# Frame for a 7 inch FPV quadcopter

**Who and why**
- Hobby pilots buy a bare frame from our web catalogue and fit their own motors, boards, camera and battery.
- They crash often. Spares must be cheap to post, and few in kind.

**Must carry or fit**
- Four 7 inch propellers, with at least 5 mm between discs.
- Motors up to 34 mm across: M3 screws on 16 to 19 mm circles, 7 mm shaft clip.
- Board stacks up to 15 mm high with their nuts, M3 on 30.5 or 20 mm squares.
- Video transmitter, M2 on 20 or 25.5 mm squares.
- Camera 19 mm wide and high, reaching 10 mm behind its pivot. M2 side screws: one at mid-height as the pivot, a second 5.8 mm above it. Some camera brackets have the second at 11 mm. Tilt set by hand from level to at least 30°.
- Battery of 0.55 kg, 45 mm wide, held by a 20 mm strap.

**Loads**
- 25 N of thrust per motor; the motor mount may lift 2 mm at most.
- A 100 N knock at any motor, upward or sideways, breaks nothing.
- Flying weight about 1.2 kg.

**Size and mass**
- At most 240 mm long, 320 mm wide and 45 mm high without battery, for the carry case.
- At most 170 g.

**Use**
- Outdoors: grit, wet grass, constant vibration.
- A broken arm is changed at the field with one hex key, boards left in place.

**Making and selling**
- 3,000 a year, at a middle price.
- We are a small shop that cuts flat sheet. This volume won't pay for moulds, and assembly is by hand.

---

## What the crashes and the thrust ask for

Full thrust is 4 × 25 = 100 N on a 1.2 kg craft, or 83 m/s². The battery then presses on its support with 0.55 × 83 = 46 N. The harder case is the 100 N knock at a motor, at the end of an arm well over 100 mm long. That knock settles the arm root; the 2 mm lift limit settles the arm's thickness.

## Where the four rotors go

A 7 inch disc is 177.8 mm across. I put the motors 185.2 mm apart fore and aft and 254.8 mm apart sideways, which is a 315 mm diagonal. The discs on one side are 7.4 mm apart, and their inner edges run 38.5 mm from the centreline, clear of a 45 mm wide battery.

| Choice | Alternative | Why it loses |
|---|---|---|
| Wide X, 315 mm diagonal | Square X, 185 mm each way | Discs come within 4 mm of the centreline and overlap the battery in plan |
| | Square X, 255 mm each way | About 285 mm long; the case allows 240 |
| Four separate arms | Arms and floor in one piece | One broken arm scraps the floor, and the boards must come off |
| One arm for all corners | Left and right arms | Two spares to stock instead of one |
| Carbon laminate arms | Aluminium of the same size | 74 g becomes about 126 g, and the frame about 213 g |
| 5.5 mm arms | 4 mm arms | Lift grows by (5.5/4)³, to about 4 mm |
| Arm located 21 mm from its bolt | Bolt and stack screw alone, 9 mm apart | A sideways knock loads the screw with 1,400 N instead of 600 N |

## A floor split in two levels

The front plate runs under the arms and the rear plate over them, and they overlap only in the middle, round the roots. Both clamp the arms, yet each end of the body has a single floor. The step also gives height where it is needed: 20 mm over the rear plate for boards, and 5.5 + 2.5 + 20 = 28 mm in the nose for a tilting camera.

## Arms that bend little and come out quickly

Each arm tapers from 12 mm wide near the root to 9 mm near the motor. From the plates' edge to the motor is 119 to 121 mm. With 60 GPa along the fibres and the taper taken as 11 mm wide, 25 N lifts a rear motor, the worst placed, by 25 × 121³ / (3 × 60,000 × 153) = 1.6 mm. The bolt section has 13 mm of net width. There thrust gives 25 × 127 / 65.5 = 48 N/mm², and the upward knock 194 N/mm², against 600 N/mm² for the sheet.

The root is forked. It straddles the stack screw, and its mouth grips a tongue on a small key at the frame's centre. A sideways knock puts 100 × 127 / 21 = 605 N on that tongue. To free an arm, the pilot takes out one bolt, slackens one stack screw and pulls the arm out lengthways.

The fits are close: 0.05 mm at the tongue and at the bolt. They allow 0.05 / 21 rad of turn each way, or 0.3 mm at the motor. If the bolt also leans in the front plate's 3.2 mm hole, the motor moves about 0.65 mm.

Two 3 mm dowels are pressed into the key and slip into both plates, so the key stays put with an arm out.

## Nuts that nobody has to hold

All root screws enter from below, into broaching nuts pressed into the rear plate from above. Tightening pulls the nuts home and clamps plate, arm and plate. At 0.6 N m each stainless M3 screw gives about 0.6 / (0.3 × 0.003) = 670 N; plain steel, which rubs less, would give 1,000 N. The stack screws' nuts are sunk 0.8 mm, so only 0.2 mm stands under the boards. Their screws rise 17.3 mm above the nuts.

## Camera and battery

The camera sits between two upright plates, 20 mm apart, with tabs trapped in floor and deck. Its rear corner swings on a 13.8 mm radius, but its pivot is only 11 mm above the floor; a window under it lets the corner dip.

The battery lies on a 2 mm deck on eight standoffs. Taking all 46 N at the middle of the 60.6 mm span, with 23 mm of net width between windows, the stress is 697 / 15.33 = 45 N/mm². The strap goes round the deck's waist. Unsqueezed, a 3 mm pad holds the battery 1.35 mm above the screw heads; what is left under a tight strap must be measured.

## Cutting it from sheet

Every piece that we make is flat, so 3,000 sets need programs and cutters but no moulds. Inside corners get radii or reliefs that a small cutter reaches.

| Piece | Count | Material | Process |
|---|---|---|---|
| Arm | 4 | 3K twill T700 carbon-epoxy, 5.5 mm | Routed, fibres along the shank |
| Arm key | 1 | Same sheet | Routed, pin seats reamed |
| Front plate | 1 | Same laminate, 2.5 mm | Routed |
| Rear plate | 1 | Same laminate, 2.5 mm | Routed from both faces |
| Deck | 1 | Same laminate, 2 mm | Routed |
| Camera plate | 2 | Same laminate, 2 mm | Routed, 1 mm cutter at the tabs |
| Battery pad | 1 | Adhesive-backed foam rubber, 3 mm | Steel-rule die |
| Standoffs, 28 and 20 mm | 4 + 4 | Aluminium 6061-T6 | Bought |
| Broaching nuts, M3 | 8 | Stainless steel | Bought |
| Dowels, 3 × 10 | 2 | Stainless steel | Bought |
| Button screws, M3 × 8, 14 and 28 | 16 + 4 + 4 | Stainless steel, with threadlocker patch | Bought |

## Wires

Phase wires run along the arms and enter through the open sides. The camera cable passes a notch in each camera plate's rear edge. The tail has antenna slots, and holes for tying the battery leads. Carbon conducts, so the plates' edges are broken and tumbled.

## Assembly and repair

1. Press the nuts into the rear plate and screw on the short standoffs while its underside is open.
2. Press the dowels into the key, set it in the front plate and lower the rear plate over it.
3. Drive the stack screws, leaving them half a turn slack. Slide in the arms, fit their bolts and tighten all eight crosswise.
4. Add the long standoffs, camera plates, deck and pad.

The pad leaves every deck screw uncovered, so the deck comes off without peeling it. The arm bolt's threadlocker must be renewed after an arm change.

## Check against the brief

- **Propeller gap, 5 mm:** met; 7.4 mm, and over 6 mm with all root play used up.
- **Motors, boards, transmitter:** met; the slots take 16 to 19 mm circles, the relief for the 7 mm clip is 7.5 mm, and the plates end 119 mm from the axis of a motor of 17 mm radius. The holes are M3 on 30.5 and 20 mm squares, and M2 on 20 and 25.5 mm.
- **Stack height, 15 mm:** met on the 30.5 mm square, with 17.3 mm of screw. The 20 mm square has its holes, but the builder must buy its screws.
- **Camera tilt, 30°:** met; the slots give 33° or 39°. The camera rises 9.5 mm above its pivot, but a long lens mounted higher may rise an estimated 12.3 mm. It would meet a deck notch that began 6.9 mm ahead of the pivot at 26°. The notch begins 3.9 mm ahead, and the deck is 17 mm above the pivot, so at 30° there is room for 17 × cos 30° − 3.9 × sin 30° = 12.8 mm. This leaves 3.1 mm of deck beside the camera plates' front tabs. Such a lens is still to be tried.
- **Battery and strap:** met; the deck bears 45 of 600 N/mm² at full thrust, and 55 mm is free between the middle standoffs for the 20 mm strap.
- **Motor lift, 2 mm:** to be tested; the arm alone gives 1.6 mm, and the clamped root adds some. If they pass 2 mm together, the arm must be thickened.
- **Upward knock, 100 N:** the arm bears 194 of 600 N/mm², without the notch of its bolt hole; arm and clamped root are to be tested.
- **Sideways knock, 100 N:** to be tested. The fork's thinner prong bears 605 × 12 / 37.6 = 193 N/mm² along its fibres. The tongue bears about 90 N/mm² but lies at an angle to the fibres, where the sheet is weaker than 600 N/mm². If either breaks, the key and fork must be strengthened before release.
- **Size:** met; 211 × 287 × 37.2 mm.
- **Mass, 170 g:** not shown yet; the estimate is 161 g: arms 74, floor plates 33, deck 13, key and camera plates 8, standoffs 8, fasteners 22, pad 3. The rated 151 g is 10 g lower, so a first set must be weighed, and the plates' windows enlarged if it exceeds 170 g.
- **Arm change:** met if the builder's motor screws also have a 2 mm socket, as all the frame's do, and if the stainless screws don't seize. The boards stay on, and one spare arm fits every corner. But slackening breaks the stack screw's threadlocker, which can't be renewed with the boards on; a reusable patch must be found.
- **Grit and wet:** missed in part; the open sides leave the boards exposed. The sides are drawn open for price, access and low mass; whether covers must be added is a question that the shop has yet to answer. Without them, the catalogue must tell the builder to coat the boards with conformal lacquer once their wires are soldered, keeping it off the plugs and the barometer. All screws and nuts are stainless steel, as blackened steel ones rust if left wet. They cost more, and the 0.6 N m must be tried over several arm changes before release, as stainless threads rub harder and may seize and turn a nut in the plate.
- **Vibration:** to be tested; every screw has a threadlocker patch.
- **Price:** not costed; sheet, routing, bought parts and hand work must be priced for 3,000 a year, as must the postage of a spare arm, which is flat and weighs about 18.5 g.

design.py (build123d, millimetres) builds the pieces and their assembly, and ends with product, the parts list, where each made piece names the folder of its shop programs. Its other words: joins: how the copies of a body hold; order: each copy with the way it comes from, and how far; carries: the load of its use; yearly: how many are made in a year; spec: the ratings, loads, sizes and flows of such a product; tools: tool points with their payload; tolerances: datums, sizes and fits that matter, by piece.

FILE: design.py
"""Frame of a 7 inch FPV quadcopter: four arms clamped between two floor plates, and a battery deck on eight standoffs.

+x points to the nose. The frame lies on the heads of its lower screws.
"""

import math

from build123d import *


CARBON_SHEET = "3K twill T700 carbon-epoxy laminate"  # the stock of every plate and arm: 60 GPa and 600 MPa along the warp
LAMINATE = "phenolic laminate"

# Sheets and levels; the plates' edges are broken by 0.2 and tumbled, but drawn square
ARM_T = 5.5
FLOOR_T = 2.5
DECK_T = 2
CHEEK_T = 2
PAD_T = 3
SHORT_STANDOFF = 20
LONG_STANDOFF = ARM_T + FLOOR_T + SHORT_STANDOFF
HEAD_H = 1.65  # ISO 7380 M3
FRONT_PLATE_Z = HEAD_H
ARM_Z = FRONT_PLATE_Z + FLOOR_T
REAR_PLATE_Z = ARM_Z + ARM_T
BAY_Z = REAR_PLATE_Z + FLOOR_T
DECK_Z = BAY_Z + SHORT_STANDOFF
PAD_Z = DECK_Z + DECK_T

# Screws, nuts and their holes
M3 = 3
M3_PITCH = 0.5
M3_HOLE = 3.2
ROOT_HOLE = 3.05  # an arm's hole and fork, close round its two screws
LEAD_IN = 0.3  # on the seats of nuts and pins
M2_HOLE = 2.2
HEAD_D = 5.7  # ISO 7380 M3
HEAD_RIM = 0.25
HEAD_TOP_D = 2.6
SOCKET_AF = 2
SOCKET_DEPTH = 1.1
TIP_CHAMFER = 0.35
STANDOFF_SCREW = 8
ARM_BOLT = 14
STACK_SCREW = 28

# Broaching nuts M3 for laminate. All go into the rear plate from above, so that their screws draw them home and clamp the plate
NUT_D = 6.3
NUT_H = 1.5
FLUSH_NUT_H = 1  # the stack screws' nuts are sunk into the plate up to their chamfer
NUT_POCKET_D = 6.5
NUT_POCKET_DEPTH = 0.8  # the web below stays thicker than the shank is long, also in the thinnest sheet
NUT_SEAT = 4.2
NUT_SHANK = 1.4
NUT_TEETH = 18  # a straight knurl, which cuts its own splines in the seat
NUT_KNURL_D = 4.7  # over the teeth
NUT_CORE_D = 4  # between the teeth
NUT_BITE = 0.08  # the teeth are drawn only this much over the seat

# Standoffs, M3 at both ends; their knurl is drawn plain
STANDOFF_D = 5
STANDOFF_CHAMFER = 0.2
STANDOFF_THREAD = 8
STANDOFF_CORE = M3 - M3_PITCH
STANDOFF_MOUTH = 0.2
NOSE_POST = (77, 13.2)
FRONT_POST = (30.3, 12)
REAR_POST = (-30.3, 15)
TAIL_POST = (-77.3, 15.8)

# Standard mounting squares
STACK = 30.5  # flight controller and speed controller, M3
SMALL_STACK = 20  # small boards, M3
VTX_SQUARES = (20, 25.5)  # video transmitter, M2
VTX_X = -53.5

# Rotor axes. An arm's own x runs from its stack screw to its motor.
WHEELBASE = 315
MOTOR_BEARING = 54  # from the nose, seen from the centre
MOTOR = Vector(WHEELBASE / 2, 0).rotate(Axis.Z, MOTOR_BEARING)
ROOT = Vector(STACK / 2, STACK / 2)
ARM_L = (MOTOR - ROOT).length
ARM_ANGLE = math.degrees(math.atan2(MOTOR.Y - ROOT.Y, MOTOR.X - ROOT.X))
ARM_WAY = (MOTOR - ROOT).normalized()
BOLT_PITCH = 9
BOLT = ROOT + ARM_WAY * BOLT_PITCH

# Motor pad: M3 motor bases of 16 and 19 mm
MOTOR_CIRCLES = (16, 19)
MOTOR_SLOT_W = 3.2
SHAFT_RELIEF = 7.5
GUARD_HOLE = 5.5
GUARD_HOLE_X = 12.4

# Arm roots: each is forked round the stack screws, and the fork's mouth grips one of the key's four tongues, 21 mm from the bolt.
# The arm slides out along its length once its bolt is out and its stack screw is slack
KEY_REACH = 6.5  # from the centre to each shoulder that a root stops on
KEY_T = ARM_T
KEY_FILLET = 1.5
TONGUE_FILLET = 1.1
TONGUE_LEAD = 0.6
TONGUE_GAP = 2  # from its tip to the axis of a small stack's screw
FORK_R = 1.5
FORK_LEAD = 1.2
ROOT_R = 0.5
ROOT_FIT = 0.05  # slip fit of a tongue in its fork, and between two roots
ROOT_PLAY = ROOT_FIT / 2
ROOT_SIDE = 20.5  # where the roots of one side part
ROOT_END = 15.5  # where the two front or rear roots part

# Two dowel pins ISO 2338 m6 are pressed through the key, and locate it and both floor plates
PIN_D = 3
PIN_L = 10
PIN_X = 6.5
PIN_PRESS = 2.99  # in the key: a light press, as the laminate doesn't yield
PIN_SLIP = 3.03  # in the plates
PIN_SEAT_DEPTH = 1.8  # blind, under the rear plate
PIN_END_PLAY = 0.2
PIN_Z = REAR_PLATE_Z + PIN_SEAT_DEPTH - PIN_END_PLAY - PIN_L

# Camera plates, for cameras of 19 to 20 mm; their own y runs up from the floor
CAMERA_W = 20
CHEEK_Y = (CAMERA_W + CHEEK_T) / 2
CHEEK_BACK = 39.5
CHEEK_FRONT = 73.2
TAB_L = 4.6
TAB_PLAY = 0.15  # along the slot: routed faces hold 0.05
SHEET_PLAY = 0.25  # across the slot: the sheet holds 0.2 in thickness
CHEEK_PLAY = 0.15  # under the deck, which seats on the standoffs alone
CHEEK_H = LONG_STANDOFF - CHEEK_PLAY
TAB_LEAD = 0.4
TOP_TABS = (45.5, 68.8)
FLOOR_TABS = (50, CHEEK_FRONT - TAB_L / 2)  # behind and ahead of the camera window
RELIEF_R = 0.6
CAMERA_PIVOT = (63.3, 11)
LOW_PIVOT = (64.6, 6)
TILT_SLOTS = ((11, 84, 45), (5.8, 90, 33))  # radius about the pivot, first angle, sweep

# Outlines are corners (x, y, radius). A half outline lies on +y and is mirrored about the x axis.
WINDOW_R = 0.8
ARM_HEAD = [(-19, 4.5, 32), (-7, 12, 3.5), (0.8, 9, 9), (7.5, 10.4, 3.5), (17.2, 3.6, 4), (18.5, 0, 4)]  # half, from the motor
ARM_NECK_INNER = [(26, 6, 60), (8, 8.6, 22)]
ARM_NECK_OUTER = [(26, -6, 80)]

REAR_PLATE = [(16.5, 0, 10), (24.5, 13, 20), (30, 26, 7), (21, 32.5, 6), (0, 20.5, 22), (-20, 32, 6), (-34, 17.2, 28), (-67.5, 17.2, 6),
              (-72, 19.3, 5), (-80.7, 19.3, 3), (-82.7, 3.8, 1.5), (-77.5, 0, 2)]
FRONT_PLATE = [(83.6, 0, 12), (80.5, 16.7, 3.2), (61, 16.7, 8), (56, 15.4, 10), (39.5, 15.4, 25), (28.5, 27, 10), (21, 32, 6), (0, 18, 21),
               (-21, 32, 6), (-30, 26, 7), (-24.5, 13, 20), (-16.5, 0, 10)]  # its rear edge
# The deck's notch begins 3.9 ahead of the camera's pivot, so that a lens mounted high clears it at 30 degrees of tilt
DECK = [(67.2, 5.8, 5), (80.8, 8.2, 3), (80.8, 16.4, 3.2), (48.5, 16.4, 6), (44, 14.7, 8), (28, 15.2, 30), (15.5, 19.5, 8), (1, 16.6, 34), (-16.5, 22.2, 6),
        (-27, 18.8, 20), (-33, 18.3, 10), (-40, 16, 20), (-66.5, 15.6, 5), (-71.5, 19.3, 4), (-80.3, 19.3, 3), (-81.8, 11, 2.5), (-68, 0, 2.5)]
PAD = [(32.5, 0, 4), (20.5, 18, 6), (15.5, 19.3, 6), (1, 16.6, 34), (-16.5, 22.2, 6), (-26, 19, 1), (-27.5, 11.2, 3), (-33, 11.2, 3), (-35.5, 16.2, 1),
       (-42, 15.5, 20), (-70.3, 15.2, 4), (-72.5, 4, 2), (-68.7, 0, 1.5)]

# Windows through deck and pad
DIAMOND_WINDOW = [(-17.8, 0, WINDOW_R), (-27.5, 5.9, 2), (-42, 0, WINDOW_R)]  # half
SIDE_WINDOWS = [
    [(-38.5, 9.1, WINDOW_R), (-66, 9.1, WINDOW_R), (-60.5, 4.3, 2), (-47.5, 4.3, 3)],
    [(9.2, 11.4, WINDOW_R), (-4, 10, 30), (-17.3, 15.2, 1.5), (-21.8, 11, WINDOW_R), (-10.5, 4.5, 12), (0.8, 4.3, 3)],
    [(24, 4.3, WINDOW_R), (19.3, 12.4, WINDOW_R), (7.8, 4.3, WINDOW_R)],
]
NOSE_WINDOW = [(61.6, 6.3, 1.2), (57, 7.3, 2.5), (45.3, 0, 1.2)]  # half
LEAD_TIE_HOLE = (-74, 10)
LEAD_TIE_D = 2.5

# Windows and holes in the floor
KITE_WINDOW = [(-52.8, 0, WINDOW_R), (-68, 7.6, 1.5), (-72.6, 0, 3)]  # half
VENT_WINDOW = [(-44.8, 2.2, WINDOW_R), (-50.3, 11.8, 2), (-60, 11.8, WINDOW_R)]
LEAD_WINDOW = [(-26.3, 0, 1.5), (-29.4, 4.2, 1.5), (-32.5, 0, 1.5)]  # half
ANTENNA_SLOT = (-78.3, 6)
ANTENNA_SLOT_L = 3.4
ANTENNA_SLOT_W = 1.8
TIE_HOLE = (6.5, 21.3)
TIE_HOLE_D = 1.6
# Half
CAMERA_WINDOW = [(71.5, 0, 3), (66.5, CAMERA_W / 2, WINDOW_R), (54.3, CAMERA_W / 2, WINDOW_R), (52.5, 0, 3)]
FLOOR_WINDOW = [(50.5, 4.3, WINDOW_R), (45.5, 9.6, 1.5), (35.3, 9.6, WINDOW_R), (35.3, 4.3, WINDOW_R)]
CABLE_NOTCH = [(CHEEK_BACK, 7.3, 1), (41.8, 8.4, 1.2), (42.6, 10.3, 1), (47.7, 11.8, 2.5)]  # lower half, in the camera plate's rear edge
CABLE_NOTCH_Z = 14.5


def mirrored(half):
    """The whole outline from its half on +y."""
    return half + [(x, -y, r) for x, y, r in reversed(half) if y]


def flipped(corners):
    """The same outline on the other side of the x axis."""
    return [(x, -y, r) for x, y, r in reversed(corners)]


def pair(x, y):
    return [(x, y), (x, -y)]


def square(side, x=0):
    return pair(x + side / 2, side / 2) + pair(x - side / 2, side / 2)


def on_arm(x, y):
    """A point of the frame in the coordinates of the front left arm."""
    point = (Vector(x, y) - ROOT).rotate(Axis.Z, -ARM_ANGLE)
    return point.X, point.Y


def on_frame(x, y):
    """A point of the front left arm in the coordinates of the frame."""
    point = ROOT + Vector(x, y).rotate(Axis.Z, ARM_ANGLE)
    return point.X, point.Y


def from_below(x, y, z):
    return Location((x, y, z), (180, 0, 0))


def profile(corners):
    """A polygon with each corner rounded to its own radius."""
    turn = sum(a[0] * b[1] - b[0] * a[1] for a, b in zip(corners, corners[1:] + corners[:1]))
    with BuildSketch() as sketch:
        Polygon(*[(x, y) for x, y, _ in (corners if turn > 0 else corners[::-1])], align=None)
        for x, y, radius in corners:
            if radius:
                fillet(sketch.vertices().sort_by_distance((x, y, 0))[0], radius)
    return sketch.sketch


def tab_slots(places):
    """Slots for the camera plates' tabs, with a relief in each corner."""
    length, width = TAB_L + TAB_PLAY, CHEEK_T + SHEET_PLAY
    with BuildSketch() as sketch:
        with Locations(*[spot for x in places for spot in pair(x, CHEEK_Y)]):
            Rectangle(length, width)
            with GridLocations(length - RELIEF_R, width - RELIEF_R, 2, 2):
                Circle(RELIEF_R)
    return sketch.sketch


CORNERS = [(1, 1), (1, -1), (-1, 1), (-1, -1)]
LONG_POSTS = pair(*NOSE_POST) + pair(*FRONT_POST)
SHORT_POSTS = pair(*REAR_POST) + pair(*TAIL_POST)
BOLTS = pair(BOLT.X, BOLT.Y) + pair(-BOLT.X, BOLT.Y)
PINS = [(PIN_X, 0), (-PIN_X, 0)]
DECK_WINDOWS = [mirrored(DIAMOND_WINDOW), *SIDE_WINDOWS, *map(flipped, SIDE_WINDOWS)]

# Fork and tongue in the arm's coordinates: one flank runs past the stack screw, the other clears a small stack's screw
SMALL_X, SMALL_Y = on_arm(SMALL_STACK / 2, SMALL_STACK / 2)
NEAR_FLANK = -ROOT_HOLE / 2
FAR_FLANK = SMALL_Y + M3_HOLE / 2
SHOULDER = KEY_REACH - ROOT.dot(ARM_WAY)


def make_arm():
    face, butt = KEY_REACH + ROOT_PLAY, SHOULDER + ROOT_PLAY
    half, step = ROOT_HOLE / 2, SMALL_X + M3_HOLE
    fork = [(butt, FAR_FLANK, FORK_LEAD), (step, FAR_FLANK, FORK_R), (step + FAR_FLANK - half, half, FORK_R),
            (half, half, FORK_R), (half, NEAR_FLANK, FORK_R), (butt, NEAR_FLANK, FORK_LEAD)]
    root = [(*on_arm(ROOT_PLAY, ROOT_SIDE), ROOT_R), (*on_arm(ROOT_PLAY, (face - ROOT_PLAY * ARM_WAY.X) / ARM_WAY.Y), ROOT_R), *fork,
            (*on_arm((face - ROOT_PLAY * ARM_WAY.Y) / ARM_WAY.X, ROOT_PLAY), ROOT_R), (*on_arm(ROOT_END, ROOT_PLAY), ROOT_R)]
    head = mirrored([(ARM_L + x, y, r) for x, y, r in ARM_HEAD])
    corners = [*ARM_NECK_INNER, *root, *ARM_NECK_OUTER, *reversed(head)]
    inner, outer = MOTOR_CIRCLES
    with BuildPart() as arm:
        extrude(profile(corners), ARM_T)
        with BuildSketch():
            with Locations((ARM_L, 0)):
                with PolarLocations((inner + outer) / 4, 4, start_angle=45):
                    SlotCenterToCenter((outer - inner) / 2, MOTOR_SLOT_W)
        extrude(amount=ARM_T, mode=Mode.SUBTRACT)
        with Locations((ARM_L, 0)):
            Hole(SHAFT_RELIEF / 2)
        with Locations((ARM_L + GUARD_HOLE_X, 0)):
            Hole(GUARD_HOLE / 2)
        with Locations((BOLT_PITCH, 0)):
            Hole(ROOT_HOLE / 2)
    return arm.part


def make_arm_key():
    near, far, tip = NEAR_FLANK + ROOT_PLAY, FAR_FLANK - ROOT_PLAY, SMALL_X - TONGUE_GAP
    tongue = [(*on_frame(SHOULDER, near), TONGUE_FILLET), (*on_frame(tip, near), TONGUE_LEAD),
              (*on_frame(tip, far), TONGUE_LEAD), (*on_frame(SHOULDER, far), TONGUE_FILLET)]
    quarter = [(KEY_REACH / ARM_WAY.X, 0, KEY_FILLET), *tongue]
    half = [*quarter, (0, KEY_REACH / ARM_WAY.Y, KEY_FILLET), *[(-x, y, r) for x, y, r in reversed(quarter)]]
    with BuildPart() as key:
        extrude(profile(mirrored(half)), KEY_T)
        with Locations(*[(x, y, KEY_T) for x, y in PINS]):
            CounterSinkHole(PIN_PRESS / 2, PIN_PRESS / 2 + LEAD_IN, counter_sink_angle=90)
    return key.part


def make_front_plate():
    with BuildPart() as plate:
        extrude(profile(mirrored(FRONT_PLATE)), FLOOR_T)
        for window in (mirrored(CAMERA_WINDOW), FLOOR_WINDOW, flipped(FLOOR_WINDOW)):
            extrude(profile(window), FLOOR_T, mode=Mode.SUBTRACT)
        extrude(tab_slots(FLOOR_TABS), FLOOR_T, mode=Mode.SUBTRACT)
        with Locations(*LONG_POSTS, *BOLTS, *square(STACK), *square(SMALL_STACK)):
            Hole(M3_HOLE / 2)
        with Locations(*[(x, y, FLOOR_T) for x, y in PINS]):
            CounterSinkHole(PIN_SLIP / 2, PIN_SLIP / 2 + LEAD_IN, counter_sink_angle=90)
    return plate.part


def make_rear_plate():
    with BuildPart() as plate:
        extrude(profile(mirrored(REAR_PLATE)), FLOOR_T)
        for window in (mirrored(KITE_WINDOW), mirrored(LEAD_WINDOW), VENT_WINDOW, flipped(VENT_WINDOW)):
            extrude(profile(window), FLOOR_T, mode=Mode.SUBTRACT)
        with BuildSketch():
            with Locations(*pair(*ANTENNA_SLOT)):
                SlotOverall(ANTENNA_SLOT_L, ANTENNA_SLOT_W, rotation=90)
        extrude(amount=FLOOR_T, mode=Mode.SUBTRACT)
        with Locations(*SHORT_POSTS, *square(SMALL_STACK)):
            Hole(M3_HOLE / 2)
        with Locations(*[(x, y, FLOOR_T) for x, y in square(STACK)]):
            CounterBoreHole(NUT_SEAT / 2, NUT_POCKET_D / 2, NUT_POCKET_DEPTH)
        with Locations(*[(x, y, FLOOR_T) for x, y in BOLTS], *[(x, y, FLOOR_T - NUT_POCKET_DEPTH) for x, y in square(STACK)]):
            CounterSinkHole(NUT_SEAT / 2, NUT_SEAT / 2 + LEAD_IN, counter_sink_angle=90)
        with Locations(*[from_below(x, y, 0) for x, y in PINS]):
            CounterSinkHole(PIN_SLIP / 2, PIN_SLIP / 2 + LEAD_IN, PIN_SEAT_DEPTH, counter_sink_angle=90)
        with Locations(*[spot for side in VTX_SQUARES for spot in square(side, VTX_X)]):
            Hole(M2_HOLE / 2)
        with Locations(*pair(*TIE_HOLE)):
            Hole(TIE_HOLE_D / 2)
    return plate.part


def make_deck():
    with BuildPart() as deck:
        extrude(profile(mirrored(DECK)), DECK_T)
        for window in (mirrored(NOSE_WINDOW), *DECK_WINDOWS):
            extrude(profile(window), DECK_T, mode=Mode.SUBTRACT)
        extrude(tab_slots(TOP_TABS), DECK_T, mode=Mode.SUBTRACT)
        with Locations(*LONG_POSTS, *SHORT_POSTS):
            Hole(M3_HOLE / 2)
        with Locations(*pair(*LEAD_TIE_HOLE)):
            Hole(LEAD_TIE_D / 2)
    return deck.part


def make_camera_plate():
    notch = CABLE_NOTCH + [(x, 2 * CABLE_NOTCH_Z - y, r) for x, y, r in reversed(CABLE_NOTCH)]
    corners = [(CHEEK_BACK, 0, 1), *notch, (CHEEK_BACK, CHEEK_H, 1), (CHEEK_FRONT, CHEEK_H, 0), (CHEEK_FRONT, 0, 0)]
    edges = ((FLOOR_TABS, 0, FLOOR_T), (TOP_TABS, CHEEK_H, DECK_T + CHEEK_PLAY))
    with BuildPart() as plate:
        extrude(profile(corners), CHEEK_T)
        with BuildSketch():
            for tabs, level, height in edges:
                with Locations(*[(x, level) for x in tabs]):
                    RectangleRounded(TAB_L, 2 * height, TAB_LEAD)
        extrude(amount=CHEEK_T)
        with BuildSketch():
            for tabs, level, _ in edges:
                reliefs = [x + side * (TAB_L / 2 + RELIEF_R) for x in tabs for side in (-1, 1)]
                with Locations(*[(x, level) for x in reliefs if x < CHEEK_FRONT]):
                    Circle(RELIEF_R)  # lets the shoulder seat
            for radius, first, sweep in TILT_SLOTS:
                with BuildLine(mode=Mode.PRIVATE):
                    path = CenterArc(CAMERA_PIVOT, radius, first, sweep)
                SlotArc(path, M2_HOLE)
        extrude(amount=CHEEK_T, mode=Mode.SUBTRACT)
        with Locations(CAMERA_PIVOT, LOW_PIVOT):
            Hole(M2_HOLE / 2)
    return plate.part


def make_battery_pad():
    with BuildPart() as pad:
        extrude(profile(mirrored(PAD)), PAD_T)
        for window in DECK_WINDOWS:
            extrude(profile(window), PAD_T, mode=Mode.SUBTRACT)
    return pad.part


def standoff(length):
    with BuildPart() as post:
        with BuildSketch():
            Circle(STANDOFF_D / 2)
        extrude(amount=length)
        chamfer(post.edges().filter_by(GeomType.CIRCLE), STANDOFF_CHAMFER)
        Hole(STANDOFF_CORE / 2)
        with Locations(Plane.XY.offset(length), Plane(origin=(0, 0, 0), z_dir=(0, 0, -1))):
            CounterSinkHole(M3 / 2, M3 / 2 + STANDOFF_MOUTH, STANDOFF_THREAD, counter_sink_angle=90)
    return post.part


def make_long_standoff():
    return standoff(LONG_STANDOFF)


def make_short_standoff():
    return standoff(SHORT_STANDOFF)


def button_screw(length):
    """ISO 7380 M3."""
    with BuildPart() as screw:
        with BuildSketch(Plane.XZ):
            with BuildLine():
                Polyline((HEAD_TOP_D / 2, HEAD_H), (0, HEAD_H), (0, -length), (M3 / 2 - TIP_CHAMFER, -length), (M3 / 2, TIP_CHAMFER - length),
                         (M3 / 2, 0), (HEAD_D / 2, 0), (HEAD_D / 2, HEAD_RIM))
                RadiusArc((HEAD_D / 2, HEAD_RIM), (HEAD_TOP_D / 2, HEAD_H), -M3)
            make_face()
        revolve(axis=Axis.Z)
        with BuildSketch(Plane.XY.offset(HEAD_H)):
            RegularPolygon(SOCKET_AF / 2, 6, major_radius=False)
        extrude(amount=-SOCKET_DEPTH, mode=Mode.SUBTRACT)
    return screw.part


def make_standoff_screw():
    return button_screw(STANDOFF_SCREW)


def make_arm_bolt():
    return button_screw(ARM_BOLT)


def make_stack_screw():
    return button_screw(STACK_SCREW)


def broaching_nut(flange):
    with BuildPart() as nut:
        with BuildSketch():
            Circle(NUT_D / 2)
        extrude(amount=flange)
        chamfer(nut.edges().sort_by(Axis.Z)[-1], TIP_CHAMFER)
        with BuildSketch():
            Circle((NUT_SEAT + NUT_BITE) / 2)
            with PolarLocations(NUT_KNURL_D / 2, NUT_TEETH):
                RegularPolygon((NUT_KNURL_D - NUT_CORE_D) / 2, 4, mode=Mode.SUBTRACT)
        extrude(amount=-NUT_SHANK)
        Hole(M3 / 2)
    return nut.part


def make_press_nut():
    return broaching_nut(NUT_H)


def make_flush_nut():
    return broaching_nut(FLUSH_NUT_H)


def make_key_pin():
    with BuildPart() as pin:
        with BuildSketch():
            Circle(PIN_D / 2)
        extrude(amount=PIN_L)
        chamfer(pin.edges().filter_by(GeomType.CIRCLE), LEAD_IN)
    return pin.part


def arm_place(fore, left):
    """One arm serves all four corners: the front right and the rear left lie the other way up."""
    heading = math.degrees(math.atan2(left * (MOTOR.Y - ROOT.Y), fore * (MOTOR.X - ROOT.X)))
    place = Location((fore * ROOT.X, left * ROOT.Y, ARM_Z), (0, 0, heading))
    return place if fore == left else place * from_below(0, 0, ARM_T)


if __name__ == "__main__":
    arm, camera_plate = make_arm(), make_camera_plate()
    press_nut, flush_nut, key_pin = make_press_nut(), make_flush_nut(), make_key_pin()
    long_standoff, short_standoff = make_long_standoff(), make_short_standoff()
    standoff_screw, arm_bolt, stack_screw = make_standoff_screw(), make_arm_bolt(), make_stack_screw()
    assembly = Compound(children=[
        Location((0, 0, FRONT_PLATE_Z)) * make_front_plate(),  # Front plate-1
        Location((0, 0, ARM_Z)) * make_arm_key(),  # Arm key-1
        *[Location((x, y, PIN_Z)) * key_pin for x, y in PINS],  # Key pin
        *[arm_place(fore, left) * arm for fore, left in CORNERS],  # Arm
        Location((0, 0, REAR_PLATE_Z)) * make_rear_plate(),  # Rear plate-1
        *[Location((x, y, BAY_Z)) * press_nut for x, y in BOLTS],  # Press nut
        *[Location((x, y, BAY_Z - NUT_POCKET_DEPTH)) * flush_nut for x, y in square(STACK)],  # Flush nut
        *[from_below(x, y, FRONT_PLATE_Z) * arm_bolt for x, y in BOLTS],  # Arm bolt
        *[from_below(x, y, FRONT_PLATE_Z) * stack_screw for x, y in square(STACK)],  # Stack screw
        *[Location((x, y, ARM_Z)) * long_standoff for x, y in LONG_POSTS],  # Long standoff
        *[Location((x, y, BAY_Z)) * short_standoff for x, y in SHORT_POSTS],  # Short standoff
        *[from_below(x, y, FRONT_PLATE_Z) * standoff_screw for x, y in LONG_POSTS],  # Standoff screw
        *[from_below(x, y, REAR_PLATE_Z) * standoff_screw for x, y in SHORT_POSTS],  # Standoff screw
        *[Location((x, y, PAD_Z)) * standoff_screw for x, y in LONG_POSTS + SHORT_POSTS],  # Standoff screw
        *[Location((0, y + CHEEK_T / 2, ARM_Z), (90, 0, 0)) * camera_plate for y in (CHEEK_Y, -CHEEK_Y)],  # Camera plate
        Location((0, 0, DECK_Z)) * make_deck(),  # Deck-1
        Location((0, 0, PAD_Z)) * make_battery_pad(),  # Battery pad-1
    ])


def copies(name, last, first=1):
    return [f"{name}-{k}" for k in range(first, last + 1)]


def tapped(start, end):
    return {"male": False, "d": M3, "pitch": M3_PITCH, "from": [0, 0, start], "to": [0, 0, end]}


def routed(folder):
    return {"folder": folder, "stock": CARBON_SHEET, "material": LAMINATE, "finish": CARBON}


def bought_standoff(length, grams):
    return {"bought": f"knurled aluminium standoff M3 x {length:g}, female-female, outside {STANDOFF_D}", "material": "aluminium 6061-T6",
            "finish": ANODISED, "grams": grams, "threads": [tapped(0, STANDOFF_THREAD), tapped(length, length - STANDOFF_THREAD)]}


def bought_nut(flange):
    return {"bought": f"broaching press nut M3 for laminate, knurled shank {NUT_KNURL_D} x {NUT_SHANK}, flange {NUT_D} x {flange}", "material": "stainless steel",
            "finish": "stainless steel", "threads": [tapped(flange, -NUT_SHANK)]}


CARBON = "#3a3c40 plastic"
ANODISED = "black anodised"
UP, DOWN = [0, 0, 1], [0, 0, -1]
BATTERY_KG = 0.55  # six cells, 3300 mAh
THRUST = 25  # newtons: a 2809 motor with a 7 inch propeller at full throttle

# The frame is sold bare: it has no moving joint, and motors, boards, camera, cables and battery are the builder's.
product = {
    "name": "FPV quadcopter carbon frame, 7 inch X",
    "yearly": 3000,
    "pieces": {
        "Arm": routed("arm"),
        "Arm key": routed("arm_key"),
        "Front plate": routed("front_plate"),
        "Rear plate": routed("rear_plate"),
        "Deck": routed("deck"),
        "Camera plate": routed("camera_plate"),
        "Battery pad": {"folder": "battery_pad", "material": "foam", "finish": "black rubber"},  # adhesive-backed; its grain is drawn smooth
        "Long standoff": bought_standoff(LONG_STANDOFF, 1.1),
        "Short standoff": bought_standoff(SHORT_STANDOFF, 0.8),
        "Press nut": bought_nut(NUT_H),
        "Flush nut": bought_nut(FLUSH_NUT_H),
        "Key pin": {"bought": f"ISO2338 {PIN_D}x{PIN_L}", "finish": "stainless steel"},
        # All screws come with a patch of threadlocker, which is not drawn
        "Arm bolt": {"bought": f"ISO7380 M3x{ARM_BOLT}", "finish": "stainless steel"},
        "Stack screw": {"bought": f"ISO7380 M3x{STACK_SCREW}", "finish": "stainless steel"},
        "Standoff screw": {"bought": f"ISO7380 M3x{STANDOFF_SCREW}", "finish": "stainless steel"},
    },
    "joins": [
        *[[nut, "Rear plate-1", "press"] for nut in copies("Press nut", 4) + copies("Flush nut", 4)],
        *[[pin, "Arm key-1", "press"] for pin in copies("Key pin", 2)],
        ["Battery pad-1", "Deck-1", "glue"],
    ],
    "tolerances": {"Arm key": {"features": [{"at": [x, y, KEY_T / 2], "size": "H6"} for x, y in PINS]}},
    "order": [
        {"group": "tail", "steps": [
            {"put": ["Rear plate-1"]},
            {"put": copies("Press nut", 4), "from": UP, "travel": 10},
            {"put": copies("Flush nut", 4), "from": UP, "travel": 10},
            {"put": copies("Short standoff", 4), "from": UP, "travel": 10},
            {"put": copies("Standoff screw", 8, 5), "from": DOWN, "travel": 15},
        ]},
        {"group": "key", "steps": [
            {"put": ["Arm key-1"]},
            {"put": copies("Key pin", 2), "from": UP, "travel": 15},
        ]},
        {"put": ["Front plate-1"]},
        {"put": ["@key"], "from": UP, "travel": 10},
        {"put": ["@tail"], "from": UP, "travel": 15},
        # The stack screws stay half a turn slack while each arm slides between the plates onto its tongue and takes its bolt;
        # then all eight are tightened crosswise to 0.6 N m
        {"put": copies("Stack screw", 4), "from": DOWN, "travel": 35},
        *[step for k, (fore, left) in enumerate(CORNERS, 1) for step in (
            {"put": [f"Arm-{k}"], "from": [fore * ARM_WAY.X, left * ARM_WAY.Y, 0], "travel": 40},
            {"put": [f"Arm bolt-{k}"], "from": DOWN, "travel": 20})],
        {"put": copies("Long standoff", 4), "from": UP, "travel": 35},
        {"put": copies("Standoff screw", 4), "from": DOWN, "travel": 15},
        {"put": copies("Camera plate", 2), "from": UP, "travel": 35},
        {"put": ["Deck-1"], "from": UP, "travel": 10},
        {"put": copies("Standoff screw", 16, 9), "from": UP, "travel": 15},
        {"put": ["Battery pad-1"], "from": UP, "travel": 10},
    ],
    "carries": [{"on": ["Battery pad-1"], "newtons": round(BATTERY_KG * 9.81, 1)}],
    "tools": [{"on": "Battery pad-1", "at": [0, 0, PAD_Z + PAD_T], "payload_kg": BATTERY_KG}],
    "spec": {
        "size": [212, 286, None],
        "grams": 151,
        "mates": [["Rear plate-1", f"holes {STACK}"], ["Rear plate-1", f"holes {SMALL_STACK}"], ["Rear plate-1", f"holes {VTX_SQUARES[1]}"]],
        "loads": [{"on": name, "newtons": THRUST, "way": UP, "at": [fore * MOTOR.X, left * MOTOR.Y, REAR_PLATE_Z]}
                  for name, (fore, left) in zip(copies("Arm", 4), CORNERS)],
    },
}
